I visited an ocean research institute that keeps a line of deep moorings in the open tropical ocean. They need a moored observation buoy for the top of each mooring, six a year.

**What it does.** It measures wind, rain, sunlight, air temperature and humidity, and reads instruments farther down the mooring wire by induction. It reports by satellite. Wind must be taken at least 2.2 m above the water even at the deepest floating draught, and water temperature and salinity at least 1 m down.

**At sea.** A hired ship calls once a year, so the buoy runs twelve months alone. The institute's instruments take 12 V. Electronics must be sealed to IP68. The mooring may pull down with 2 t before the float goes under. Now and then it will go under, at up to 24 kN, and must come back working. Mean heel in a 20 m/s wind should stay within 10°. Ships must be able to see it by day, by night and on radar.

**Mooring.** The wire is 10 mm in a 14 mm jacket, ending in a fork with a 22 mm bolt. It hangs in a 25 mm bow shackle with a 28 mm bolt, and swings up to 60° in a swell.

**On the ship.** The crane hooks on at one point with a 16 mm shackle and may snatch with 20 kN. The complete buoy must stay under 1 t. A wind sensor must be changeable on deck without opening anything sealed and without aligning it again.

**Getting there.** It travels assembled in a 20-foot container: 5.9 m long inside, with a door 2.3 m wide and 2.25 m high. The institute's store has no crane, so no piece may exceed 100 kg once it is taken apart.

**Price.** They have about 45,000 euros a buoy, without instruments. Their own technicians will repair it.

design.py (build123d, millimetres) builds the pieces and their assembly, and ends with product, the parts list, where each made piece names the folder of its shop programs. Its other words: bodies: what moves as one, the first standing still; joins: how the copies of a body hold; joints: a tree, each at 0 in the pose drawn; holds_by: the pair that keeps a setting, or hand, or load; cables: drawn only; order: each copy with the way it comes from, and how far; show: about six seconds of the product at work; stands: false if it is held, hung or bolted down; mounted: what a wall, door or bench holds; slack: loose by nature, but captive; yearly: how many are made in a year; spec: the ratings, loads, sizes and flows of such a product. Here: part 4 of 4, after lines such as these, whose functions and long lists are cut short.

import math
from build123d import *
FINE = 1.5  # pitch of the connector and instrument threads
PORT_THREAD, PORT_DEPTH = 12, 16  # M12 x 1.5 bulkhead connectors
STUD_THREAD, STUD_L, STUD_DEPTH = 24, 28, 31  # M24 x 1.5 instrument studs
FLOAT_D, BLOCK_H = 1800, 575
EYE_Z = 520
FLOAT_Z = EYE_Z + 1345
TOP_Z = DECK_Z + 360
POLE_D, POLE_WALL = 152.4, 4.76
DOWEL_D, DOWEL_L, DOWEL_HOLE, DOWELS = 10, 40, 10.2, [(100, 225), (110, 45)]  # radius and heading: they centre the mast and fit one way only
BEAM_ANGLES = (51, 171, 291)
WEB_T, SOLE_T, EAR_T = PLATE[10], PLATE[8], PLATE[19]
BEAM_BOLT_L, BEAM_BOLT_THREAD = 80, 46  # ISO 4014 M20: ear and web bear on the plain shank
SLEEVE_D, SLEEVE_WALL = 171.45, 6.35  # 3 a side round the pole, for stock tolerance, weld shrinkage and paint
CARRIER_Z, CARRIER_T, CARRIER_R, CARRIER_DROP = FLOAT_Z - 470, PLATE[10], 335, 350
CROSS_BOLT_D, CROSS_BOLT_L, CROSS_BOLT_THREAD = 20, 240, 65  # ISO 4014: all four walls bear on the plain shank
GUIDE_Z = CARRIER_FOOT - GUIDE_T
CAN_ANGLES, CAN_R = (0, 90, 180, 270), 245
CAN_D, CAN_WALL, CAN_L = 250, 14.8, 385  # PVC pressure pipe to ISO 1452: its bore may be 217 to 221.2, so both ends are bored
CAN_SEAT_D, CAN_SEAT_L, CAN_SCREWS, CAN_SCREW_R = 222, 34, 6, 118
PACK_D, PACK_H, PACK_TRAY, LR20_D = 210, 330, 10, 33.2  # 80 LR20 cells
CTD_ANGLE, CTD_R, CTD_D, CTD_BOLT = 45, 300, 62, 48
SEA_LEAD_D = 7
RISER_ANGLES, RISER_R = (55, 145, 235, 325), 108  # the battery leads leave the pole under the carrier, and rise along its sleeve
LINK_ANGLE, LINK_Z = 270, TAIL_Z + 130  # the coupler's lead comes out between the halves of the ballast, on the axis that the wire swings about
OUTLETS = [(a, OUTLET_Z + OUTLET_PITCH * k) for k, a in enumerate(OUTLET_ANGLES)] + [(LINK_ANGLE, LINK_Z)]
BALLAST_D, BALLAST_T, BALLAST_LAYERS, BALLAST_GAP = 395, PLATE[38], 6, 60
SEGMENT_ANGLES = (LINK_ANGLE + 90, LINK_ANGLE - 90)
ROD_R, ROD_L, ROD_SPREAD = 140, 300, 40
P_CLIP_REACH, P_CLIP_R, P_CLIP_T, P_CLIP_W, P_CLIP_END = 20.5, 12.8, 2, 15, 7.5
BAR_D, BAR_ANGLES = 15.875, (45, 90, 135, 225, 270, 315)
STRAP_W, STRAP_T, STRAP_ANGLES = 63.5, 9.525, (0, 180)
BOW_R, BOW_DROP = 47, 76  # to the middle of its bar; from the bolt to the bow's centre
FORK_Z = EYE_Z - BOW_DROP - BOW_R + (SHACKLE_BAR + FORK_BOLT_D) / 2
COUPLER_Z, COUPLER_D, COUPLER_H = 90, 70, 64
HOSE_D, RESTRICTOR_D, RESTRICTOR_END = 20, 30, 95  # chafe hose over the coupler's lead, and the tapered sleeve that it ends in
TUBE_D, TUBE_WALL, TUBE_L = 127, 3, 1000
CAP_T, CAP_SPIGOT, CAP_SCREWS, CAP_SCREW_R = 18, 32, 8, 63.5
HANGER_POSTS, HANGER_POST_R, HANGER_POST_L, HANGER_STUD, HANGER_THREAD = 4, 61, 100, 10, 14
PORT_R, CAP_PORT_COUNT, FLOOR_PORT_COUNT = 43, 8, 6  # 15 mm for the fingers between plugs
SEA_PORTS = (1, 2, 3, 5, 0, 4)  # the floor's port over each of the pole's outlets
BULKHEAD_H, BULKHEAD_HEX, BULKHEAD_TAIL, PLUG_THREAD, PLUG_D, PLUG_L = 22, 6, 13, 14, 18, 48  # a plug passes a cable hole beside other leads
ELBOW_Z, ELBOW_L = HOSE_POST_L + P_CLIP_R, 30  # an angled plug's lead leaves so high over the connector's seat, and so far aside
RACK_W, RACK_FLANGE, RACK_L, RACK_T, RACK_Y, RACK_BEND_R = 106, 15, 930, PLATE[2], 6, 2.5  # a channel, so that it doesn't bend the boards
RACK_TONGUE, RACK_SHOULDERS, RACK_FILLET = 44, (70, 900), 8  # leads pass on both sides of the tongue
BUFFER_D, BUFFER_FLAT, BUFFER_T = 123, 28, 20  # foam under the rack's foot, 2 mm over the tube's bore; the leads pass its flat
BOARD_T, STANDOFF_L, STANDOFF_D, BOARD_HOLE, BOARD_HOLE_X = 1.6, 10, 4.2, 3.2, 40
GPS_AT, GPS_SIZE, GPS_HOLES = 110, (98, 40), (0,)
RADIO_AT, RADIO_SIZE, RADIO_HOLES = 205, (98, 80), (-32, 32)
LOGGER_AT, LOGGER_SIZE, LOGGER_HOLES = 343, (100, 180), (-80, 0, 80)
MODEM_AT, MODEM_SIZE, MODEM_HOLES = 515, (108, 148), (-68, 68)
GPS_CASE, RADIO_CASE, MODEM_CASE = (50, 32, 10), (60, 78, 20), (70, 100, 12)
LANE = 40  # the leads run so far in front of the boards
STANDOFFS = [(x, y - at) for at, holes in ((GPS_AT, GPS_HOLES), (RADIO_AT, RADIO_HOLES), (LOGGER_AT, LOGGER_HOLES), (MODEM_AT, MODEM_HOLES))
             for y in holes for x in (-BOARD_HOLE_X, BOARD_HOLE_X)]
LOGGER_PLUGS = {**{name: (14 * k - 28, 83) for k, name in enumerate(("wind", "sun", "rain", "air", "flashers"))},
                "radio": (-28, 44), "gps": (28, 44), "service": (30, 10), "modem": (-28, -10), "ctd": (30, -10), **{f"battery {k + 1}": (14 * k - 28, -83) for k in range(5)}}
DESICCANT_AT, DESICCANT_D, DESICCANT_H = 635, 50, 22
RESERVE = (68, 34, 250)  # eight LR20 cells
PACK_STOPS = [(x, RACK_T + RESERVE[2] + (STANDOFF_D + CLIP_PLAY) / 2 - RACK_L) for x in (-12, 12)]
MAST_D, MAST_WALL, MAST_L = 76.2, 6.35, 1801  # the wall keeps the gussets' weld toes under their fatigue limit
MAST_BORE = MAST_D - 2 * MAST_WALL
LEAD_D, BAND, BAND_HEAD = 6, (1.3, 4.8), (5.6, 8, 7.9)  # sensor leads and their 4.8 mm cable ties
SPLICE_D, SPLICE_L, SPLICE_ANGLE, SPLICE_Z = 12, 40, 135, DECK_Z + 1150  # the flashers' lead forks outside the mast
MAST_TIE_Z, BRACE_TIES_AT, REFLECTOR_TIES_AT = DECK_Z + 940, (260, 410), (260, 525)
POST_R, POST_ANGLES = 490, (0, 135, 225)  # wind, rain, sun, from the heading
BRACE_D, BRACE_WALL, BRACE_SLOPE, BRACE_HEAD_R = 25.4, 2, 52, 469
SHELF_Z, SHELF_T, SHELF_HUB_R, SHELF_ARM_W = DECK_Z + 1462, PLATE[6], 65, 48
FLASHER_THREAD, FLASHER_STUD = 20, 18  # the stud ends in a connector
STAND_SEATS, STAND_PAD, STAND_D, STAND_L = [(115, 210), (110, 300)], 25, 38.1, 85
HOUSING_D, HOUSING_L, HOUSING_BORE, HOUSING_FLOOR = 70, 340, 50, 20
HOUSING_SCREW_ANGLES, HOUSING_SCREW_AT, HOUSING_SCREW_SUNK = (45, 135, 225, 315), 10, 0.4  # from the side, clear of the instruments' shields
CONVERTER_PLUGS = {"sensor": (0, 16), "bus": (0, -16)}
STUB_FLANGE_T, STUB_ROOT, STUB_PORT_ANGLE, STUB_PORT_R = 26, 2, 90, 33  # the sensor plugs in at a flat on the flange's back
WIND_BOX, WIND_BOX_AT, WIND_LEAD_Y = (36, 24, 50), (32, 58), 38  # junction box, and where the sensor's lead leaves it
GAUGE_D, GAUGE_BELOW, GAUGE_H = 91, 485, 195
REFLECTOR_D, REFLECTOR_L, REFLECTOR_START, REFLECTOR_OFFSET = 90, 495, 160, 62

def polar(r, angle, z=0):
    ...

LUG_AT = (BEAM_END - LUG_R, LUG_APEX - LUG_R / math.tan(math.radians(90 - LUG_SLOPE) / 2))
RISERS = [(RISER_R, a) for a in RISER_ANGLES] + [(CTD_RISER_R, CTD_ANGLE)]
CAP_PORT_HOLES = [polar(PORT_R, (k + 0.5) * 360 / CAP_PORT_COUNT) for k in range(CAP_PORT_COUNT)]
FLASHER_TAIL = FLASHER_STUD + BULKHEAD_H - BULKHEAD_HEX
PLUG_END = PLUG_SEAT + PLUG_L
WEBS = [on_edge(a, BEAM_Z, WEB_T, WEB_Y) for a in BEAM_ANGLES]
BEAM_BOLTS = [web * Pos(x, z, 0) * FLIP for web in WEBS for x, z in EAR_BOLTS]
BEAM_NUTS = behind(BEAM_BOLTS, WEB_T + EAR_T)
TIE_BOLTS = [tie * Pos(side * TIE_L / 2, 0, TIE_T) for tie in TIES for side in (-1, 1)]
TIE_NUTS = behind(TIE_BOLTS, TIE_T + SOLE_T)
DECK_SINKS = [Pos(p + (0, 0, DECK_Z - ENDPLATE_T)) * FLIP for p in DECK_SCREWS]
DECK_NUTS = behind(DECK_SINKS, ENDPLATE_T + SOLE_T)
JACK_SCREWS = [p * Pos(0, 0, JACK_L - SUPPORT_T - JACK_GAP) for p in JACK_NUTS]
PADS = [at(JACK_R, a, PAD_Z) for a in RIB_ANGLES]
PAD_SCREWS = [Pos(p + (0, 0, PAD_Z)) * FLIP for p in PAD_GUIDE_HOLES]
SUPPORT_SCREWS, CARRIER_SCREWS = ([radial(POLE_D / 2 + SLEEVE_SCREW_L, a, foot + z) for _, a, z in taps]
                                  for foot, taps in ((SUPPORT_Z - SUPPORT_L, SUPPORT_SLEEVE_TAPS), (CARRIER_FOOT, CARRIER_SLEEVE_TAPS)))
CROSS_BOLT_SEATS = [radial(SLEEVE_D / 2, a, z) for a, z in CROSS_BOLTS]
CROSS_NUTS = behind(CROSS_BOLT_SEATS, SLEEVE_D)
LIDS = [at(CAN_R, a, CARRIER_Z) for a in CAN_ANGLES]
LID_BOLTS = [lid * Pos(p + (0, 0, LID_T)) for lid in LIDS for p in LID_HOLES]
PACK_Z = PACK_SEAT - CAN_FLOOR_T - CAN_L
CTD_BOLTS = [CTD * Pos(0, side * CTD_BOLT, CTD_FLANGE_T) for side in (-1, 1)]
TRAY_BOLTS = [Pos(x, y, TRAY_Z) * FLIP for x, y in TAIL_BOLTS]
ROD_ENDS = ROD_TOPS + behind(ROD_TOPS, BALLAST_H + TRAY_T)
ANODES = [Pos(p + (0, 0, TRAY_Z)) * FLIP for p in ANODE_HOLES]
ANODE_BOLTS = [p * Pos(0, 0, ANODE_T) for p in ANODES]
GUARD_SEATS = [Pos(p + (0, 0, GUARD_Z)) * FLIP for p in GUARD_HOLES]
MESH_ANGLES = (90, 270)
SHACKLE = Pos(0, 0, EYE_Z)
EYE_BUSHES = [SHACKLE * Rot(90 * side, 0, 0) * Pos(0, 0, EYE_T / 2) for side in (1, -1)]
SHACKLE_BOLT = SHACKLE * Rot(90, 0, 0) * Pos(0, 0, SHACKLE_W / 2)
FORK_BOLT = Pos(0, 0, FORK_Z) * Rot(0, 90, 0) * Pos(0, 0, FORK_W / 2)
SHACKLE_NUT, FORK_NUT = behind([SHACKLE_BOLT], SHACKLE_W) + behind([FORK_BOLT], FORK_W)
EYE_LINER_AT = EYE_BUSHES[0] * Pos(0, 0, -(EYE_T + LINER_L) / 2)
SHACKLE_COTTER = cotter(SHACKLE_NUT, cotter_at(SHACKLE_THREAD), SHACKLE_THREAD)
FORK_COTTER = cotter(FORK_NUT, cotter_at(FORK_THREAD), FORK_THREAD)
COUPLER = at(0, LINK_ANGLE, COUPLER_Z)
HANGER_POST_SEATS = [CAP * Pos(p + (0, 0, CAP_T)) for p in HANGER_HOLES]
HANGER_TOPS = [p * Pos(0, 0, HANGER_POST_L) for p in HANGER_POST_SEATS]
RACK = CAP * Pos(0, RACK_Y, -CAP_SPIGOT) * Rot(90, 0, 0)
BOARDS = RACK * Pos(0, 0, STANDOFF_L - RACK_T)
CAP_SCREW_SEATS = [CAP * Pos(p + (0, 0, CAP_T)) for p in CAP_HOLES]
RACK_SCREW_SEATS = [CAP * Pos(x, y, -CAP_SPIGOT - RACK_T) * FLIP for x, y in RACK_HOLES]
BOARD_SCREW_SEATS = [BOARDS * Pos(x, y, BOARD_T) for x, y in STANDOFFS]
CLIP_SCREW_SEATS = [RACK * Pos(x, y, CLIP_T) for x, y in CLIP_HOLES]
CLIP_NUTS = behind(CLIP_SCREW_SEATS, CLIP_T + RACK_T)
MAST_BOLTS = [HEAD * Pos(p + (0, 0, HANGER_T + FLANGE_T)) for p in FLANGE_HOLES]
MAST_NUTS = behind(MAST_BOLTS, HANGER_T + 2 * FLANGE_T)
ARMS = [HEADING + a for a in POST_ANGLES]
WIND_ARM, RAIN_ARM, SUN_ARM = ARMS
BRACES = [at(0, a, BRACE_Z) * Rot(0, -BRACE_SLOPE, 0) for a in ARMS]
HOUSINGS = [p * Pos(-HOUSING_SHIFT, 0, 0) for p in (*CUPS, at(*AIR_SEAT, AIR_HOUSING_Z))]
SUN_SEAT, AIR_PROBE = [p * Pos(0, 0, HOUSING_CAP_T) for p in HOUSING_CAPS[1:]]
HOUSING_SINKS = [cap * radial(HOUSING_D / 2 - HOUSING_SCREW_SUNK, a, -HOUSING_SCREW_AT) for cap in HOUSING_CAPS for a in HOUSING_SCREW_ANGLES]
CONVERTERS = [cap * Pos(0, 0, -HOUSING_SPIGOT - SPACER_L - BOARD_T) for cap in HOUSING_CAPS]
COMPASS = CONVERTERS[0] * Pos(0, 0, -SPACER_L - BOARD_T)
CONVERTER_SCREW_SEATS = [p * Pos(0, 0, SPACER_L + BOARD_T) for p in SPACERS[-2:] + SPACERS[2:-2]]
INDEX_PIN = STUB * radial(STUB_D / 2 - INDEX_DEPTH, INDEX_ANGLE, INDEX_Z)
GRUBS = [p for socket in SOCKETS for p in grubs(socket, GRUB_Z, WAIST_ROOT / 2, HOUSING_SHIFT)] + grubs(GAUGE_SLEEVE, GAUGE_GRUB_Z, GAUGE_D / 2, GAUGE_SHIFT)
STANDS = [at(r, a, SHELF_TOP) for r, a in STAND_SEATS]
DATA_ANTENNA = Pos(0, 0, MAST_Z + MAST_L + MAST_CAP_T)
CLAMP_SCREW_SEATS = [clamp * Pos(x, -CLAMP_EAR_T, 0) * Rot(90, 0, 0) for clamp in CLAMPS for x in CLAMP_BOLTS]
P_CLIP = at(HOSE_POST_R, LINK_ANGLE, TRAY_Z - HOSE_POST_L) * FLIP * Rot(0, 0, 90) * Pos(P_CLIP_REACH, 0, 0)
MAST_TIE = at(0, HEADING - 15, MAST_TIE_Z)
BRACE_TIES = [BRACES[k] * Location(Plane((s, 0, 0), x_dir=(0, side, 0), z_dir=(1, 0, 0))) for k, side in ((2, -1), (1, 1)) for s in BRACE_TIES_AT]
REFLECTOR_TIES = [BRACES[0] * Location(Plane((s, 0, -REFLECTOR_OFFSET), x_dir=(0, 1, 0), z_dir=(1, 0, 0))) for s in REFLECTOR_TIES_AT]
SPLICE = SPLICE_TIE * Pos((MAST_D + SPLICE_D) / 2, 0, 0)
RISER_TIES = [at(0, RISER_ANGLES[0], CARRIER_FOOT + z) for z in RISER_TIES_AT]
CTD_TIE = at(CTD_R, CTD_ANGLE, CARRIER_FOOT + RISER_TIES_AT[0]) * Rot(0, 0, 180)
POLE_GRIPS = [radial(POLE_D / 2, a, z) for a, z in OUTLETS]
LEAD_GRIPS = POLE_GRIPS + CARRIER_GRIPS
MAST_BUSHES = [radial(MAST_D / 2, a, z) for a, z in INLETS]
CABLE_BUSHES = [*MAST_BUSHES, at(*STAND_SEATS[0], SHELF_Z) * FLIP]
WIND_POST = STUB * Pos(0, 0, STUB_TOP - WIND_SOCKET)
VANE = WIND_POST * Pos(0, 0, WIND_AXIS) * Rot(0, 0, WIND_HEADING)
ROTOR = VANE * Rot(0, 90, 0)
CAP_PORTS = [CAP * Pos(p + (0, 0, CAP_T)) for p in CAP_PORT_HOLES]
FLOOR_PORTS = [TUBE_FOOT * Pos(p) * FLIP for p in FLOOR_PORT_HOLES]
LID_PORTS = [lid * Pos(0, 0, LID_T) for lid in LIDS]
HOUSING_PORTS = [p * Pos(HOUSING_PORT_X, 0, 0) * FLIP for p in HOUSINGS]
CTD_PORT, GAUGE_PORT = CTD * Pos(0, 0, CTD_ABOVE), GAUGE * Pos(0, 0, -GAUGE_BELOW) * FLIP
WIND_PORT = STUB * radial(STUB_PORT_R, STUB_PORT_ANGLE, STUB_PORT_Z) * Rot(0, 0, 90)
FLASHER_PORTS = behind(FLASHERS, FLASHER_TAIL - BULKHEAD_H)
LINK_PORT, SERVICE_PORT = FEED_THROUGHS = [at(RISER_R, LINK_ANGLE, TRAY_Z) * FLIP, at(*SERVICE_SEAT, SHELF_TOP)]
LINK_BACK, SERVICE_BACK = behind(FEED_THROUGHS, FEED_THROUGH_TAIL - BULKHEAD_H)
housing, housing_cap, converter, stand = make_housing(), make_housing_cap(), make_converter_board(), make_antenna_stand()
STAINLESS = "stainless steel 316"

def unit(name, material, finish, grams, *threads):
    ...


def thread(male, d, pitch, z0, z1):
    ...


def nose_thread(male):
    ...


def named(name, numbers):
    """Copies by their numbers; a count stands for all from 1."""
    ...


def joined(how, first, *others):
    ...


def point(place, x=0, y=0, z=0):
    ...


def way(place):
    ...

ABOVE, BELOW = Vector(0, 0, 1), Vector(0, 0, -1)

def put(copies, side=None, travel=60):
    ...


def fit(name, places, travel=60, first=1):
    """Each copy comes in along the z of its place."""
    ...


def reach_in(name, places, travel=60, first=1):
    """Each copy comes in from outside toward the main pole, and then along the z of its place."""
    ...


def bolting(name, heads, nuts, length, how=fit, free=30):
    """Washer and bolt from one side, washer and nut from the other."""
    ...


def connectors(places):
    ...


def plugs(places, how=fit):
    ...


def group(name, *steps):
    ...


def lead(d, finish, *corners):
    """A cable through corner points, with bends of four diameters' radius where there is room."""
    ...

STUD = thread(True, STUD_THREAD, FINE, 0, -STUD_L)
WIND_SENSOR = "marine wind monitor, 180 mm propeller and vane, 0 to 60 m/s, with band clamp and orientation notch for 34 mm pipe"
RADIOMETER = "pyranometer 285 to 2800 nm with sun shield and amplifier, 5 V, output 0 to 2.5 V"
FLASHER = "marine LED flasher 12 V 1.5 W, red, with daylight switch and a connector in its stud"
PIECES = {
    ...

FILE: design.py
    **{name: {**unit(f"cable tie 4.8 x {length}, UV-stabilised nylon, 220 N", "pa66", "black plastic", grams), "flexible": True}
       for name, length, grams in (("Mast tie", 370, 2.5), ("Brace tie", 200, 1.45), ("Reflector tie", 370, 2.5),
                                   ("Splice tie", 370, 2.5), ("Riser tie", 650, 4.4), ("Recorder tie", 300, 2.1))},
    "Compass": unit("tilt-compensated compass module, 48 mm round, 8 to 28 V, 15 mA, RS-485 looped through", "FR4", "green plastic", 14),
    "Wind post": unit(WIND_SENSOR, "ASA", "black plastic", 190),
    "Wind potentiometer": unit(WIND_SENSOR, "aluminium", "aluminium", 20),
    "Wind coil": unit(WIND_SENSOR, "copper", "copper", 15),
    "Vane bearing inner": unit(WIND_SENSOR, STAINLESS, "stainless steel", 3),
    "Vane bearing outer": unit(WIND_SENSOR, STAINLESS, "stainless steel", 5),
    "Wind vane": unit(WIND_SENSOR, "ASA", "white plastic", 480, nose_thread(False)),
    "Wind nose": unit(WIND_SENSOR, "ASA", "black plastic", 160, nose_thread(True)),
    "Rotor bearing outer": unit(WIND_SENSOR, STAINLESS, "stainless steel", 3),
    "Rotor bearing inner": unit(WIND_SENSOR, STAINLESS, "stainless steel", 2),
    "Propeller shaft": unit(WIND_SENSOR, STAINLESS, "stainless steel", 35),
    "Propeller": unit(WIND_SENSOR, "PP", "black plastic", 35),
    "Radiometer": unit(RADIOMETER, "aluminium", "white paint", 700, STUD),
    "Radiometer dome": unit(RADIOMETER, "glass", "clear", 20),
    "Air probe": unit("air temperature and humidity probe in a ten-plate radiation shield, 5 V, two outputs 0 to 1 V", "ASA", "white plastic", 800, STUD),
    "Rain gauge": unit("self-siphoning rain gauge 100 cm2, 8 to 30 V, 3 mA, RS-485", "ASA", "black plastic", 2500, thread(False, PORT_THREAD, FINE, -GAUGE_BELOW, PORT_DEPTH - GAUGE_BELOW)),
    "Data antenna": unit("Argos antenna 401 and 466 MHz", "ASA", "white plastic", 300, STUD),
    "GPS antenna": unit("marine GPS antenna", "ASA", "white plastic", 120, STUD),
    "Position transmitter": unit("satellite position transmitter with own cell", "ASA", "#f5f0d8 plastic", 180, STUD),
    "Flasher": unit(FLASHER, "PC", "black plastic", 180, thread(True, FLASHER_THREAD, FINE, 0, -FLASHER_STUD), thread(True, PLUG_THREAD, FINE, -FLASHER_STUD, -FLASHER_TAIL)),
    "Flasher lens": unit(FLASHER, "PC", "#e8501a plastic", 70),
    "Radar reflector": unit("tubular radar reflector 90 x 495", "PC", "#dcdde4 plastic", 850),
}

GUARD_UPRIGHTS = named("Guard bar", len(BAR_ANGLES)) + named("Guard strap", len(STRAP_ANGLES))
BUSH_HOLDERS = ["Mast tube-1"] * len(MAST_BUSHES) + ["Shelf-1"]
GRIP_HOLDERS = ["Pole tube-1"] * len(POLE_GRIPS) + [plate for plate in ("Carrier top-1", "Carrier guide-1") for _ in RISERS]
STANDOFF_PIECES = named("Standoff", len(STANDOFFS + PACK_STOPS))

# Welds are TIG on pole and stainless, and MAG on the beams, with 2209 filler wherever a piece is duplex; the pole's butt weld goes through the whole wall
JOINS = [
    *joined("weld", "Pole tube-1", "Tail plug-1", "Float key-1", "Pole collar-1"),
    *joined("weld", "Pole collar-1", "Pole flange-1", *named("Collar ring", 2), *named("Beam ear", 3)),
    *[j for ring in named("Collar ring", 2) for j in joined("weld", ring, *named("Beam ear", 3))],
    *joined("weld", "Tail eye-1", "Tail plug-1"),
    *joined("press", "Tail eye-1", *named("Eye bush", 2)),
    *joined("press", "Eye liner-1", *named("Eye bush", 2)),
    *[j for k in (1, 2, 3) for j in joined("weld", f"Beam web-{k}", f"Beam sole-{k}", f"Beam top-{k}")],
    *[j for k, block in enumerate(("Upper float block-1", "Lower float block-1"), 1)
      for j in joined("glue", block, f"Float core-{k}", f"Core cover-{k}") + joined("glue", f"Float core-{k}", f"Core cover-{k}")],
    *[[f"Jack pad-{k}", f"Pad cushion-{k}", "glue"] for k in range(1, len(PADS) + 1)],
    *joined("weld", "Support plate-1", "Support sleeve-1", *named("Support rib", 4)),
    *joined("weld", "Support sleeve-1", *named("Support rib", 4)),
    *joined("weld", "Carrier sleeve-1", "Carrier top-1", "Carrier guide-1"),
    *[[f"Can-{k}", f"Can floor-{k}", "glue"] for k in range(1, 5)],  # solvent cement
    *[[f"Can floor-{k}", f"Pack peg-{k}", "glue"] for k in range(1, 5)],
    *[[f"Can lid-{k}", f"Pack cushion-{k}", "glue"] for k in range(1, 5)],
    *[j for bar in GUARD_UPRIGHTS for j in joined("weld", bar, "Guard flange-1", *named("Guard ring", 2), "Foot ring-1")],
    *[j for k in (1, 2) for j in joined("weld", f"Mesh panel-{k}", "Guard flange-1", *named("Guard bar", range(3 * k - 2, 3 * k + 1)))],
    ["Shackle split pin-1", "Shackle bolt-1", "stake"],
    ["Split pin-1", "Fork bolt-1", "stake"],
    *joined("weld", "Ballast plate-1", "Hose post-1"),
    *joined("clamp", "Inductive coupler-1", "Wire end-1"),
    *joined("weld", "Electronics tube-1", "Tube neck-1", "Tube floor-1"),
    ["Tube neck-1", "Guide ring-1", "press"], ["Tube floor-1", "Guide ring-2", "press"],
    *joined("press", "Hanger ring-1", *named("Dowel", len(DOWELS))),
    *joined("press", "Wind stub-1", "Index pin-1"),
    *joined("press", "Rack-1", *STANDOFF_PIECES),
    *joined("glue", "Rack-1", "Desiccant-1", "Rack buffer-1"),
    *[[holder, f"Cable bush-{k}", "press"] for k, holder in enumerate(BUSH_HOLDERS, 1)],
    *[[holder, f"Lead grip-{k}", "press"] for k, holder in enumerate(GRIP_HOLDERS, 1)],
    *joined("weld", "Mast tube-1", "Mast flange-1", "Mast cap-1", "Shelf-1", *named("Gusset", 4), *named("Spoke", 6), *named("Brace", 2), "Gauge brace-1"),
    *joined("weld", "Mast flange-1", *named("Gusset", 4)),
    *joined("weld", "Shelf-1", *named("Antenna stand", 2), "Socket-3"),
    *joined("weld", "Post disc-1", "Hoop-1", "Spoke-1", "Upright-1", "Cup-1"),
    *joined("weld", "Post disc-2", "Hoop-1", "Spoke-3", "Upright-3", "Cup-2"),
    *joined("weld", "Gauge disc-1", "Hoop-1", "Spoke-2", "Upright-2", "Gauge sleeve-1"),
    *joined("weld", "Post disc-3", "Hoop-2", "Spoke-4", "Upright-1", "Socket-1"),
    *joined("weld", "Post disc-4", "Hoop-2", "Spoke-6", "Upright-3", "Socket-2"),
    *joined("weld", "Gauge disc-2", "Hoop-2", "Spoke-5", "Upright-2", "Gauge sleeve-1"),
    *[j for k in (1, 2) for j in joined("weld", f"Cup floor-{k}", f"Cup-{k}", f"Brace-{k}")],
    *joined("weld", "Gauge brace-1", "Gauge sleeve-1"),
    *joined("clamp", "Wind post-1", "Wind stub-1"),
    *joined("press", "Wind post-1", "Wind potentiometer-1", "Wind coil-1", *named("Vane bearing inner", 2)),
    *joined("press", "Propeller shaft-1", "Propeller-1", *named("Rotor bearing inner", 2)),
    *[j for half in named("Clamp cap", 2) for j in joined("clamp", half, "Brace-1", "Radar reflector-1")],
    *joined("tie", "Mast tube-1", "Mast tie-1"),  # cable ties close by their ratchets
    *joined("tie", "Brace-2", *named("Brace tie", (1, 2))),
    *joined("tie", "Gauge brace-1", *named("Brace tie", (3, 4))),
    *joined("tie", "Radar reflector-1", *named("Reflector tie", 2)),
    *joined("tie", "Splice tie-1", "Mast tube-1", "Lead splice-1"),
    *joined("tie", "Carrier sleeve-1", *named("Riser tie", len(RISER_TIES))),
    *joined("tie", "CTD recorder-1", "Recorder tie-1"),
]

VANE_PIECES = ["Wind vane-1", "Wind nose-1", *named("Vane bearing outer", 2), *named("Rotor bearing outer", 2)]
ROTOR_PIECES = ["Propeller-1", "Propeller shaft-1", *named("Rotor bearing inner", 2)]
SHACKLE_PIECES = ["Shackle-1", "Shackle bolt-1", "Shackle nut-1", "Shackle split pin-1"]
WIRE_PIECES = ["Wire end-1", "Fork bolt-1", "Fork nut-1", "Split pin-1", "Inductive coupler-1"]
POST_PIECES = ["Wind post-1", "Wind potentiometer-1", "Wind coil-1", *named("Vane bearing inner", 2)]
STACK = TOP_Z - EYE_Z  # how far a piece slides along the main pole, at most


def converter(k, cap, instrument, *more):
    """Cap and housing get their connectors first, and both leads are plugged on to the boards before the housing is closed."""
    pair, screws = (2 * k + 1, 2 * k + 2), len(HOUSING_SCREW_ANGLES)
    return group(f"converter {k + 1}", put(cap), put(named("Housing O-ring", pair), BELOW), *instrument,
                 put(named("Spacer", pair), BELOW), put(f"Converter board-{k + 1}", BELOW), *more,
                 *fit("Board screw", CONVERTER_SCREW_SEATS[2 * k:2 * k + 2], 20, len(STANDOFFS) + pair[0]),
                 group(f"housing {k + 1}", put(f"Housing-{k + 1}"), *connectors(HOUSING_PORTS[k:k + 1])), put(f"@housing {k + 1}", BELOW, 200),
                 *fit("Housing screw", HOUSING_SINKS[screws * k:screws * (k + 1)], 20, screws * k + 1))


# Each weldment is painted before anything is pressed or bolted to it
# Threads without a nylon insert, jam nut or split pin are set with a threadlocker that suits their material
ORDER = [
    # Float: beams, endplates, blocks and support go on to the main pole
    group("pole head", put("Pole collar-1"), put("Collar ring-1", ABOVE, 400), put(named("Beam ear", 3), ABOVE, 400), put("Collar ring-2", ABOVE, 250), put("Pole flange-1", ABOVE)),
    put("Pole tube-1"), put("@pole head", ABOVE), put("Tail plug-1", BELOW), put("Tail eye-1", BELOW), put("Float key-1", polar(1, 0)),
    *fit("Eye bush", EYE_BUSHES), *fit("Eye liner", [EYE_LINER_AT]),
    *[step for k, a in enumerate(BEAM_ANGLES, 1) for step in (
        group(f"beam {k}", put(f"Beam web-{k}"), put(f"Beam sole-{k}", BELOW), put(f"Beam top-{k}", ABOVE, 160)), put(f"@beam {k}", polar(1, a), 300))],
    *bolting("Beam", BEAM_BOLTS, BEAM_NUTS, BEAM_BOLT_L),
    put(named("Deck tie", 3), ABOVE, 300), *bolting("Tie", TIE_BOLTS, TIE_NUTS, 40, how=reach_in),
    put("Deck plate-1", BELOW, STACK),
    *fit("Endplate screw", DECK_SINKS), *reach_in("Endplate washer", DECK_NUTS, 30), *reach_in("Endplate nut", DECK_NUTS, 30),
    *[step for k, (block, side) in enumerate((("Upper float block-1", BELOW), ("Lower float block-1", ABOVE)), 1) for step in (
        group(f"block {k}", put(block), {"put": [f"Float core-{k}"], "in_place": "poured"}, put(f"Core cover-{k}", side)), put(f"@block {k}", BELOW, STACK))],
    put("Bottom plate-1", BELOW, STACK),
    *[group(f"jack {k}", put(f"Jack screw-{k}"), put(f"Jack nut-{k}", ABOVE)) for k in range(1, len(JACK_SCREWS) + 1)],
    group("support", put("Support plate-1"), put("Support sleeve-1", BELOW), put(named("Support rib", 4), BELOW, 250),
          *[put(f"@jack {k}", BELOW) for k in range(1, len(JACK_SCREWS) + 1)], put(named("Jack pad", 4), ABOVE), *fit("Pad screw", PAD_SCREWS),
          put(named("Cushion screw", 4), ABOVE), put(named("Pad cushion", 4), ABOVE)),
    put("@support", BELOW, STACK), *fit("Sleeve screw", SUPPORT_SCREWS, 20),  # these are tightened, and the jack screws run up, once the cross bolts are in and the support stands on the carrier
    # Batteries
    *[group(f"canister {k + 1}", put(f"Can floor-{k + 1}"), put(f"Pack peg-{k + 1}", ABOVE), put(f"Can-{k + 1}", ABOVE), put(f"Battery pack-{k + 1}", ABOVE, CAN_L),
            group(f"lid {k + 1}", put(f"Can lid-{k + 1}"), put(named("Can O-ring", (2 * k + 1, 2 * k + 2)), BELOW), *connectors(LID_PORTS[k:k + 1]),
                  put(f"Relief valve-{k + 2}", ABOVE), put(f"Pack cushion-{k + 1}", BELOW)),
            put(f"@lid {k + 1}", ABOVE), *[put(named(name, range(CAN_SCREWS * k + 1, CAN_SCREWS * (k + 1) + 1)), ABOVE) for name in ("Can washer", "Can screw")])
      for k in range(4)],
    group("carrier", put("Carrier sleeve-1"), put("Carrier top-1", ABOVE, 260), put("Carrier guide-1", BELOW)),
    put("@carrier", BELOW, STACK), *bolting("Cross", CROSS_BOLT_SEATS, CROSS_NUTS, CROSS_BOLT_L, free=CROSS_BOLT_THREAD + 5),
    *fit("Sleeve screw", CARRIER_SCREWS, 20, len(SUPPORT_SCREWS) + 1),
    *[put(f"@canister {k}", polar(1, a), 400) for k, a in enumerate(CAN_ANGLES, 1)], *bolting("Lid", LID_BOLTS, [], 30, how=reach_in),
    group("recorder", put("CTD recorder-1"), *connectors([CTD_PORT])), put("@recorder", polar(1, CTD_ANGLE), 200), *bolting("Recorder", CTD_BOLTS, [], 20, how=reach_in),
    # Ballast
    group("tray", put("Ballast plate-1"), put("Hose post-1", BELOW), put("Feed-through-1", BELOW)), put("@tray", BELOW, 200), *bolting("Tail", TRAY_BOLTS, [], 40),
    *[put(f"Ballast segment-{2 * k + n + 1}", polar(1, a), 250) for k in range(BALLAST_LAYERS) for n, a in enumerate(SEGMENT_ANGLES)],
    put(named("Ballast rod", 4), BELOW, ROD_L), *reach_in("Ballast washer", ROD_ENDS, 35), *reach_in("Ballast nut", ROD_ENDS, 35),
    *fit("Anode", ANODES), *bolting("Anode", ANODE_BOLTS, [], 40),
    # Electronics
    group("rack", put("Rack-1"), put(STANDOFF_PIECES, -way(RACK), 20), put("Rack buffer-1", BELOW)),
    group("chassis", put("Tube cap-1"), *connectors(CAP_PORTS), put(named("Cap O-ring", 2), BELOW), put("@rack", BELOW), *fit("Rack screw", RACK_SCREW_SEATS, 20),
          put(["GPS receiver-1", "Satellite transmitter-1", "Logger board-1", "Inductive modem-1", "Desiccant-1", "Reserve pack-1"], way(RACK)),
          *fit("Board screw", BOARD_SCREW_SEATS, 20), put(named("Pack clip", 2), way(RACK)), *fit("Clip screw", CLIP_SCREW_SEATS, 20), *fit("Clip nut", CLIP_NUTS, 20)),
    group("electronics", put("Electronics tube-1"), put("Tube neck-1", ABOVE), put("Tube floor-1", BELOW), put("Guide ring-1", ABOVE), put("Guide ring-2", BELOW),
          put("Relief valve-1", BELOW), *connectors(FLOOR_PORTS[:-1]),
          put("@chassis", ABOVE, TUBE_L), *fit("Cap screw", CAP_SCREW_SEATS), *fit("Hanger post", HANGER_POST_SEATS),
          *fit("Hanger washer", HANGER_TOPS, 20), *fit("Hanger cushion", HANGER_TOPS, 20),
          group("hanger", put("Hanger ring-1"), put(named("Dowel", len(DOWELS)), ABOVE)), put("@hanger", ABOVE),
          *fit("Hanger cushion", HANGER_TOPS, 20, HANGER_POSTS + 1), *fit("Hanger washer", HANGER_TOPS, 20, HANGER_POSTS + 1), *fit("Hanger screw", HANGER_TOPS),
          *plugs(FLOOR_PORTS[:-1]), *plugs(CAP_PORTS)),
    # A cord is laid from each outlet to the pole's head. As the tube is lowered it draws its lead out, plug first, so no slack stays in the pole
    put("@electronics", ABOVE, TUBE_L + 300),
    *plugs(LID_PORTS, reach_in), *plugs([CTD_PORT]), *plugs([LINK_BACK]), *fit("Lead grip", LEAD_GRIPS, 20),
    {"put": [*named("Riser tie", len(RISER_TIES)), "Recorder tie-1"], "in_place": "tied"},
    # Guard
    group("guard", put("Guard ring-2"), *[put(name, polar(1, a)) for name, a in zip(GUARD_UPRIGHTS, BAR_ANGLES + STRAP_ANGLES)], put("Foot ring-1", ABOVE, 1400),
          put("Guard ring-1", ABOVE, 600), put("Guard flange-1", ABOVE), *[put(f"Mesh panel-{k}", polar(1, a), 500) for k, a in enumerate(MESH_ANGLES, 1)]),
    put("@guard", BELOW, 1500), *bolting("Guard", GUARD_SEATS, [], 20),
    # Sensor mast
    converter(0, "Wind stub-1", [*fit("Index pin", [INDEX_PIN], 20), *connectors([WIND_PORT])], put(named("Spacer", (7, 8)), BELOW), put("Compass-1", BELOW)),
    *[converter(k, f"Housing cap-{k}", [put(f"Stud O-ring-{k}", ABOVE), put(instrument, ABOVE)]) for k, instrument in ((1, ["Radiometer-1", "Radiometer dome-1"]), (2, "Air probe-1"))],
    group("mast", put("Mast tube-1"), put("Mast flange-1", BELOW), put(named("Gusset", 4), ABOVE, 60), put("Shelf-1", ABOVE, 800), put("Mast cap-1", ABOVE),
          put(named("Antenna stand", 2), ABOVE), put("Socket-3", ABOVE, 150),
          *[put(f"Spoke-{k}", polar(1, a)) for k, a in enumerate(ARMS, 1)],
          put(["Post disc-1", "Post disc-2", "Gauge disc-1"], ABOVE), put("Hoop-1", BELOW), put(named("Cup", 2), BELOW, 100), put(named("Cup floor", 2), BELOW),
          *[{"put": [f"Brace-{k}"], "path": [BELOW * 40, polar(FLOAT_D / 2, a)]} for k, a in ((1, WIND_ARM), (2, SUN_ARM))],
          put(named("Upright", 3), ABOVE), put(["Post disc-3", "Post disc-4", "Gauge disc-2"], ABOVE),
          put(named("Spoke", (4, 5, 6)), ABOVE), put("Hoop-2", ABOVE), put(named("Socket", 2), ABOVE, 150), put("Gauge brace-1", BELOW, 40), put("Gauge sleeve-1", ABOVE, 500),
          put("Feed-through-2", ABOVE, 40), *plugs([SERVICE_BACK]),
          *[put(f"@converter {k}", ABOVE, 450) for k in (1, 2, 3)],
          group("gauge", put("Rain gauge-1"), *connectors([GAUGE_PORT])), put("@gauge", ABOVE, 550), *fit("Set screw", GRUBS, 15),
          put(["Data antenna-1", "GPS antenna-1", "Position transmitter-1"], ABOVE, 40),
          put(POST_PIECES + VANE_PIECES + ROTOR_PIECES, ABOVE, 80), *fit("Angle plug", [WIND_PORT], 25),
          *[put([f"Flasher-{k}", f"Flasher lens-{k}"], ABOVE, 40) for k in (1, 2)], put(named("Flasher nut", 2), BELOW, 35),
          put(named("Clamp saddle", 2), polar(1, WIND_ARM + 90)), put("Radar reflector-1", polar(1, WIND_ARM - 90), 120),
          put(named("Clamp cap", 2), polar(1, WIND_ARM - 90), 80), *fit("Clamp screw", CLAMP_SCREW_SEATS),
          *plugs(HOUSING_PORTS), *plugs([GAUGE_PORT]), *plugs(FLASHER_PORTS), put("Lead splice-1", polar(1, SPLICE_ANGLE), 20), *fit("Cable bush", CABLE_BUSHES, 25),
          {"put": ["Mast tie-1", "Splice tie-1", *named("Brace tie", len(BRACE_TIES)), *named("Reflector tie", len(REFLECTOR_TIES))], "in_place": "tied"}),
    put("@mast", ABOVE, 150), *bolting("Mast", MAST_BOLTS, MAST_NUTS, 70, how=reach_in),
    # At sea: the start plug and the mooring wire
    put("Start plug-1", ABOVE, 25),
    put("Shackle-1", BELOW, 140), put("Shackle bolt-1", way(SHACKLE_BOLT), 150), put("Wire end-1", BELOW, 80), put("Fork bolt-1", way(FORK_BOLT), 100),
    *fit("Shackle nut", [SHACKLE_NUT], 45), *fit("Fork nut", [FORK_NUT], 40), *fit("Shackle split pin", [SHACKLE_COTTER], 50), *fit("Split pin", [FORK_COTTER], 40),
    put("Inductive coupler-1", BELOW, 200),
    *fit("Angle plug", [LINK_PORT], 25, 2), *[step for name in ("P-clip", "P-clip washer", "P-clip screw") for step in fit(name, [P_CLIP], 30)],
]


def copies_in(steps):
    return [name for step in steps for name in (copies_in(step["steps"]) if "group" in step else step["put"]) if not name.startswith("@")]


BUOY_PIECES = [name for name in copies_in(ORDER) if name not in WIRE_PIECES + SHACKLE_PIECES + VANE_PIECES + ROTOR_PIECES]


def end_of(connector):
    """Where the lead leaves its plug, and a point straight on from there."""
    return point(connector, z=PLUG_END), point(connector, z=PLUG_END + 50)


def tail_of(connector, on):
    return point(connector, z=-BULKHEAD_TAIL), point(connector, z=-BULKHEAD_TAIL - on)


def up_the_mast(port, inlet, x=0, y=0):
    """From the tube's cap up the mast's bore and out through a cable bush."""
    bush, start = MAST_BUSHES[inlet], point(CAP_PORTS[port], z=PLUG_END)
    lane = Vector(start.X, start.Y).normalized() * (MAST_BORE / 2 - 8)
    return (start, start + (0, 0, 14), lane + (0, 0, TOP_Z), lane + (0, 0, bush.position.Z - 200),
            point(bush, x, y - 70, -MAST_D / 2), point(bush, x, y, -MAST_D / 2), point(bush, x, y, 40))


def down_the_pole(k):
    """From the tube's floor straight down the main pole, between the cross bolts, and out through a grip."""
    angle, z = OUTLETS[k]
    return *end_of(FLOOR_PORTS[SEA_PORTS[k]]), polar(PORT_R, angle, FLOAT_Z), polar(POLE_D / 2 - 37, angle, z), polar(RISER_R, angle, z)


def up_to(k, socket, tie, *upper):
    """Down the pole, and up again to a plug: through a grip in each plate of the carrier, past a tie between them and perhaps one above."""
    rise = [polar(*RISERS[k], GUIDE_Z - 45), polar(*RISERS[k], GUIDE_Z + 40), tie + BELOW * 25, tie + ABOVE * 25,
            polar(*RISERS[k], CARRIER_Z - 50), polar(*RISERS[k], CARRIER_Z + 25), *[p + BELOW * 25 for p in upper]]
    height = max(end_of(socket)[1].Z, rise[-1].Z + 70)
    return lead(SEA_LEAD_D, "black rubber", *down_the_pole(k), *rise, Vector(rise[-1].X, rise[-1].Y, height), over(socket, height), end_of(socket)[0])


def elbow_of(connector):
    """Where the lead leaves an angled plug."""
    return point(connector, ELBOW_L, 0, ELBOW_Z)


def over(place, height):
    return Vector(place.position.X, place.position.Y, height)


def landing(x, y, height, lane=LANE):
    """The last two corners of a lead that runs in front of the rack to something so high above a board."""
    return point(BOARDS, x, y, lane), point(BOARDS, x, y, BOARD_T + height)


def to_logger(name, lane=LANE):
    x, y = LOGGER_PLUGS[name]
    return landing(x, y - LOGGER_AT, 0, lane)


def from_cap(port, *corners):
    """Leads from behind the rack pass beside its tongue."""
    x, hole = (RACK.inverse() * Pos(corners[0])).position.X, CAP_PORT_HOLES[port]
    past = [point(RACK, math.copysign(RACK_TONGUE / 2 + 12, hole.X), -38)] if hole.Y > 0 else []
    return lead(4, "grey plastic", *tail_of(CAP_PORTS[port], CAP_T + CAP_SPIGOT), *past, point(BOARDS, x, -75, LANE), *corners)


def from_floor(port, finish, *corners):
    x = (RACK.inverse() * Pos(corners[0])).position.X
    return lead(4, finish, *tail_of(FLOOR_PORTS[port], 28), point(BOARDS, x, -RACK_L - BUFFER_T - 12, LANE), *corners)


def in_housing(k, lowest, *sensor):
    """Sensor to converter board, and the connector in the floor to the lowest board, in a coil that reaches out of the housing's mouth."""
    board, top, bottom = CONVERTERS[k], CONVERTER_PLUGS["sensor"], CONVERTER_PLUGS["bus"]
    start, end, quarters = tail_of(HOUSING_PORTS[k], 30), point(lowest, *bottom, -30), 15
    coil = [point(HOUSINGS[k], *polar(HOUSING_BORE / 2 - 4, 90 * n, BULKHEAD_TAIL + 30 + (end.Z - start[1].Z) * n / quarters)) for n in range(1, quarters)]
    return [lead(4, "grey plastic", *sensor, point(board, z=28), point(board, *top, 14), point(board, *top, BOARD_T)),
            lead(4, "grey plastic", *start, *coil, end, point(lowest, *bottom))]

def on_brace(k, start, end, side):
    return [point(BRACES[k], s, side * (BRACE_D + LEAD_D) / 2) for s in (start, end)]


def on_reflector(s, clear=0):
    return point(BRACES[0], s, (REFLECTOR_D + LEAD_D) / 2 + clear, -REFLECTOR_OFFSET)


def under(place, depth):
    return point(place, z=-depth)


# The coupler's lead runs in a chafe hose from its plug under the ballast plate, and is changed without opening anything.
# The hose leaves its clip along the shackle's bolt, so rolling only twists it. From there it is 850 long; the whole swing takes 745, with bends of 80 radius
OUTWARD = polar(1, LINK_ANGLE)
HOSE_LOOP = [(255, 505, -70), (360, 275, -65), (375, 125, -110), (275, 60, 175), (175, 105, 155)]  # radius, height and slope
HOSE = {"d": HOSE_D, "finish": "black rubber",
        "through": [["buoy", elbow_of(LINK_PORT), OUTWARD], ["buoy", point(P_CLIP, -P_CLIP_REACH, -P_CLIP_W / 2, P_CLIP_R), OUTWARD],
                    *[["buoy" if z > FORK_Z else "wire", polar(r, LINK_ANGLE, z), OUTWARD * math.cos(math.radians(slope)) + ABOVE * math.sin(math.radians(slope))] for r, z, slope in HOSE_LOOP],
                    ["wire", point(COUPLER, RESTRICTOR_END, 0, COUPLER_H / 2), -OUTWARD]]}

# Supply: four canisters of 12 V 150 Ah feed the logger board, each through a 2 A fuse and a diode. The reserve pack of 15 Ah is switched in only when they fall under 8 V.
# A master switch feeds rail VBAT, 1 A at most. The start plug closes it, and the controller then holds it until it is told to shut down at the service socket (RS-232).
# A year takes about 370 of the 600 Ah, with the sensors on for a fifth of the time and the flashers lit for a tenth of the night.
# Rail +3V3, 60 mA, from the logger's regulator: controller, memory, line drivers and the GPS receiver.
# Each load on VBAT has its own switch and resettable fuse, and each mast lead a surge clamp, so a shorted lead takes out only its own load:
# wind converter with compass, sun converter, air converter and rain gauge (RS-485), 30 mA each; inductive modem (RS-232), 60 mA;
# satellite transmitter, 0.45 A, with its coaxial lead up the mast; two flashers, 0.125 A each, on one switch with a fuse apiece.
# The CTD recorder (RS-232) and the position transmitter have their own cells. There is no motor, brake or stop button: the controller sheds the loads at low voltage.
# Leads in the mast, the tube and the canisters are long enough to be plugged in outside; those loops are left out
CABLES = [
    lead(LEAD_D, "#55565a rubber", *up_the_mast(5, 0), polar(64, 305, MAST_TIE_Z - 120), *[point(MAST_TIE, (MAST_D + LEAD_D) / 2, 0, z) for z in (-50, 130)],
         on_reflector(120, 14), on_reflector(215, 14), on_reflector(245), on_reflector(540), on_reflector(570, 14), on_reflector(680, 14), *end_of(HOUSING_PORTS[0])[::-1]),  # wind
    lead(LEAD_D, "yellow rubber", *up_the_mast(4, 1, 0, 5), *on_brace(2, 220, 560, -1), *end_of(HOUSING_PORTS[1])[::-1]),  # sun
    lead(LEAD_D, "yellow rubber", *up_the_mast(3, 1, -6, 0), *on_brace(1, 220, 440, 1), polar(POST_R - 70, RAIN_ARM, GAUGE_PORT.position.Z - PLUG_END - 50),
         *end_of(GAUGE_PORT)[::-1]),  # rain
    lead(LEAD_D, "yellow rubber", *up_the_mast(1, 2, 0, 5), *end_of(HOUSING_PORTS[2])[::-1]),  # air
    lead(5, "yellow rubber", *up_the_mast(6, 1, 6, -3), over(STANDS[0], SHELF_Z - 150), point(STANDS[0], z=STAND_L - STUD_L)),  # GPS
    lead(5, "yellow rubber", *up_the_mast(2, 2, 6, -3), polar(62, 115, SPLICE_Z - 85), point(SPLICE, z=-55), point(SPLICE, z=-SPLICE_L / 2)),  # flashers: only this end is threaded
    lead(5, "yellow rubber", point(SPLICE, 0, 3, SPLICE_L / 2), point(SPLICE, 0, 3, 55), *end_of(FLASHER_PORTS[0])[::-1]),  # left flasher
    lead(5, "yellow rubber", point(SPLICE, 0, -3, SPLICE_L / 2), point(SPLICE, 0, -3, 55), polar(58, 95, SPLICE_Z + 90), polar(66, 45, SPLICE_Z + 125),
         *end_of(FLASHER_PORTS[1])[::-1]),  # right flasher
    lead(5, "yellow rubber", *up_the_mast(0, 2, -6, -3), polar(90, 68, SHELF_Z - 300), *end_of(SERVICE_BACK)[::-1]),  # service socket
    lead(5, "black rubber", *up_the_mast(7, 1)[:4], under(DATA_ANTENNA, 120), under(DATA_ANTENNA, STUD_L)),  # data antenna
    lead(LEAD_D, "black rubber", point(WIND_POST, 0, WIND_LEAD_Y, WIND_BOX_AT[1] - WIND_BOX[2] / 2), point(WIND_POST, 0, WIND_LEAD_Y, -25),
         elbow_of(WIND_PORT) + (0, 0, 25), elbow_of(WIND_PORT)),  # wind sensor to its housing
    *in_housing(0, COMPASS, *tail_of(WIND_PORT, STUB_PORT_R - BULKHEAD_TAIL)),
    *in_housing(1, CONVERTERS[1], under(SUN_SEAT, STUD_L)), *in_housing(2, CONVERTERS[2], under(AIR_PROBE, STUD_L)),
    lead(4, "grey plastic", point(COMPASS, *CONVERTER_PLUGS["bus"], BOARD_T), point(CONVERTERS[0], *CONVERTER_PLUGS["bus"])),
    *[up_to(k, socket, *[polar((SLEEVE_D + SEA_LEAD_D) / 2, RISER_ANGLES[k], tie.position.Z) for tie in RISER_TIES]) for k, socket in enumerate(LID_PORTS[1:] + LID_PORTS[:1])],
    *[lead(4, "red plastic", under(port, BULKHEAD_TAIL), point(lid, z=PACK_Z + PACK_H)) for port, lid in zip(LID_PORTS, LIDS)],
    up_to(4, CTD_PORT, point(CTD_TIE, (CTD_D + SEA_LEAD_D) / 2)),
    lead(SEA_LEAD_D, "black rubber", *down_the_pole(5), end_of(LINK_BACK)[0]), HOSE,  # inductive coupler
    *[from_cap(port, *to_logger(name)) for port, name in ((5, "wind"), (4, "sun"), (3, "rain"), (1, "air"), (2, "flashers"), (0, "service"))],
    from_cap(6, *landing(8, -GPS_AT, GPS_CASE[2])), from_cap(7, *landing(24, 25 - RADIO_AT, RADIO_CASE[2])),
    *[from_floor(port, "red plastic", *to_logger(f"battery {k}")) for k, port in enumerate(SEA_PORTS[:4], 1)],
    from_floor(SEA_PORTS[4], "grey plastic", *to_logger("ctd")), from_floor(SEA_PORTS[5], "grey plastic", *landing(8, -30 - MODEM_AT, MODEM_CASE[2])),
    lead(4, "red plastic", point(RACK, 20, RACK_T + RESERVE[2] - RACK_L, RESERVE[1] / 2), point(BOARDS, 26, -DESICCANT_AT - 10, LANE - 6), point(BOARDS, 28, -MODEM_AT - 60, LANE - 6),
         *to_logger("battery 5", LANE - 6)),
    lead(4, "grey plastic", *landing(22, -GPS_AT, GPS_CASE[2])[::-1], *to_logger("gps")),
    lead(4, "grey plastic", *landing(-24, -25 - RADIO_AT, RADIO_CASE[2])[::-1], *to_logger("radio")),
    lead(4, "grey plastic", *landing(-26, 40 - MODEM_AT, MODEM_CASE[2])[::-1], *to_logger("modem")),
]

product = {
    "name": "Ocean observation buoy",
    "yearly": 6,
    "pieces": PIECES,
    "bodies": {"wire": WIRE_PIECES, "shackle": SHACKLE_PIECES, "buoy": BUOY_PIECES, "vane": VANE_PIECES, "rotor": ROTOR_PIECES},
    "joins": JOINS,
    "joints": [  # none is driven: the swell pitches and rolls the buoy on its mooring, and the wind turns vane and propeller
        {"name": "pitch", "type": "hinge", "on": "wire", "moves": "shackle", "at": [0, 0, EYE_Z - BOW_DROP], "axis": [1, 0, 0], "range": [-60, 60], "slack": True,
         "holds_by": "load"},  # the fork's bolt slides round the shackle's bow
        {"name": "roll", "type": "hinge", "on": "shackle", "moves": "buoy", "at": SHACKLE.position, "axis": [0, 1, 0], "range": [-100, 100], "slack": True,
         "holds_by": "load"},  # the buoy also heaves, and yaws on swivels farther down the line
        {"name": "vane", "type": "hinge", "on": "buoy", "moves": "vane", "at": VANE.position, "axis": ABOVE, "holds_by": "load"},
        {"name": "propeller", "type": "hinge", "on": "vane", "moves": "rotor", "at": VANE.position, "axis": way(ROTOR), "holds_by": "load"},
    ],
    "cables": CABLES,
    "order": ORDER,
    "show": [{"move": {"roll": 12, "pitch": 4, "vane": 70, "propeller": 720}, "seconds": 1.5},
             {"light": True, "move": {"roll": -12, "pitch": -8, "vane": -60, "propeller": 1800}, "seconds": 2},
             {"move": {"roll": 6, "pitch": 8, "vane": 180, "propeller": 2880}, "seconds": 2},
             {"move": {"roll": 0, "pitch": 0, "vane": 360, "propeller": 3600}, "seconds": 1.5}],
    "stands": False,
    "mounted": ["Wire end-1"],  # the sea carries the buoy, and the mooring wire only tethers it
    "spec": {"grams": 800000, "volts": 12, "ip": 68, "size": [FLOAT_D, FLOAT_D, None],  # IP68 holds for tube, canisters and converter housings
             "loads": [{"on": "Tail eye-1", "newtons": 24000, "way": BELOW, "at": SHACKLE.position},  # the mooring pulls the float under
                       {"on": "Tail eye-1", "newtons": 24000, "way": BELOW.rotate(Axis.X, 10), "at": SHACKLE.position},  # the same, askew: with more the buoy heels into line
                       {"on": "Beam web-1", "newtons": 20000, "way": ABOVE, "at": point(WEBS[0], *LUG_AT, WEB_T / 2)},  # the crane snatches it out of a swell by one lug
                       {"in": "Electronics tube-1", "bar": 0.7}, {"in": "Can-1", "bar": 0.7}]},  # the relief valves' setting
}
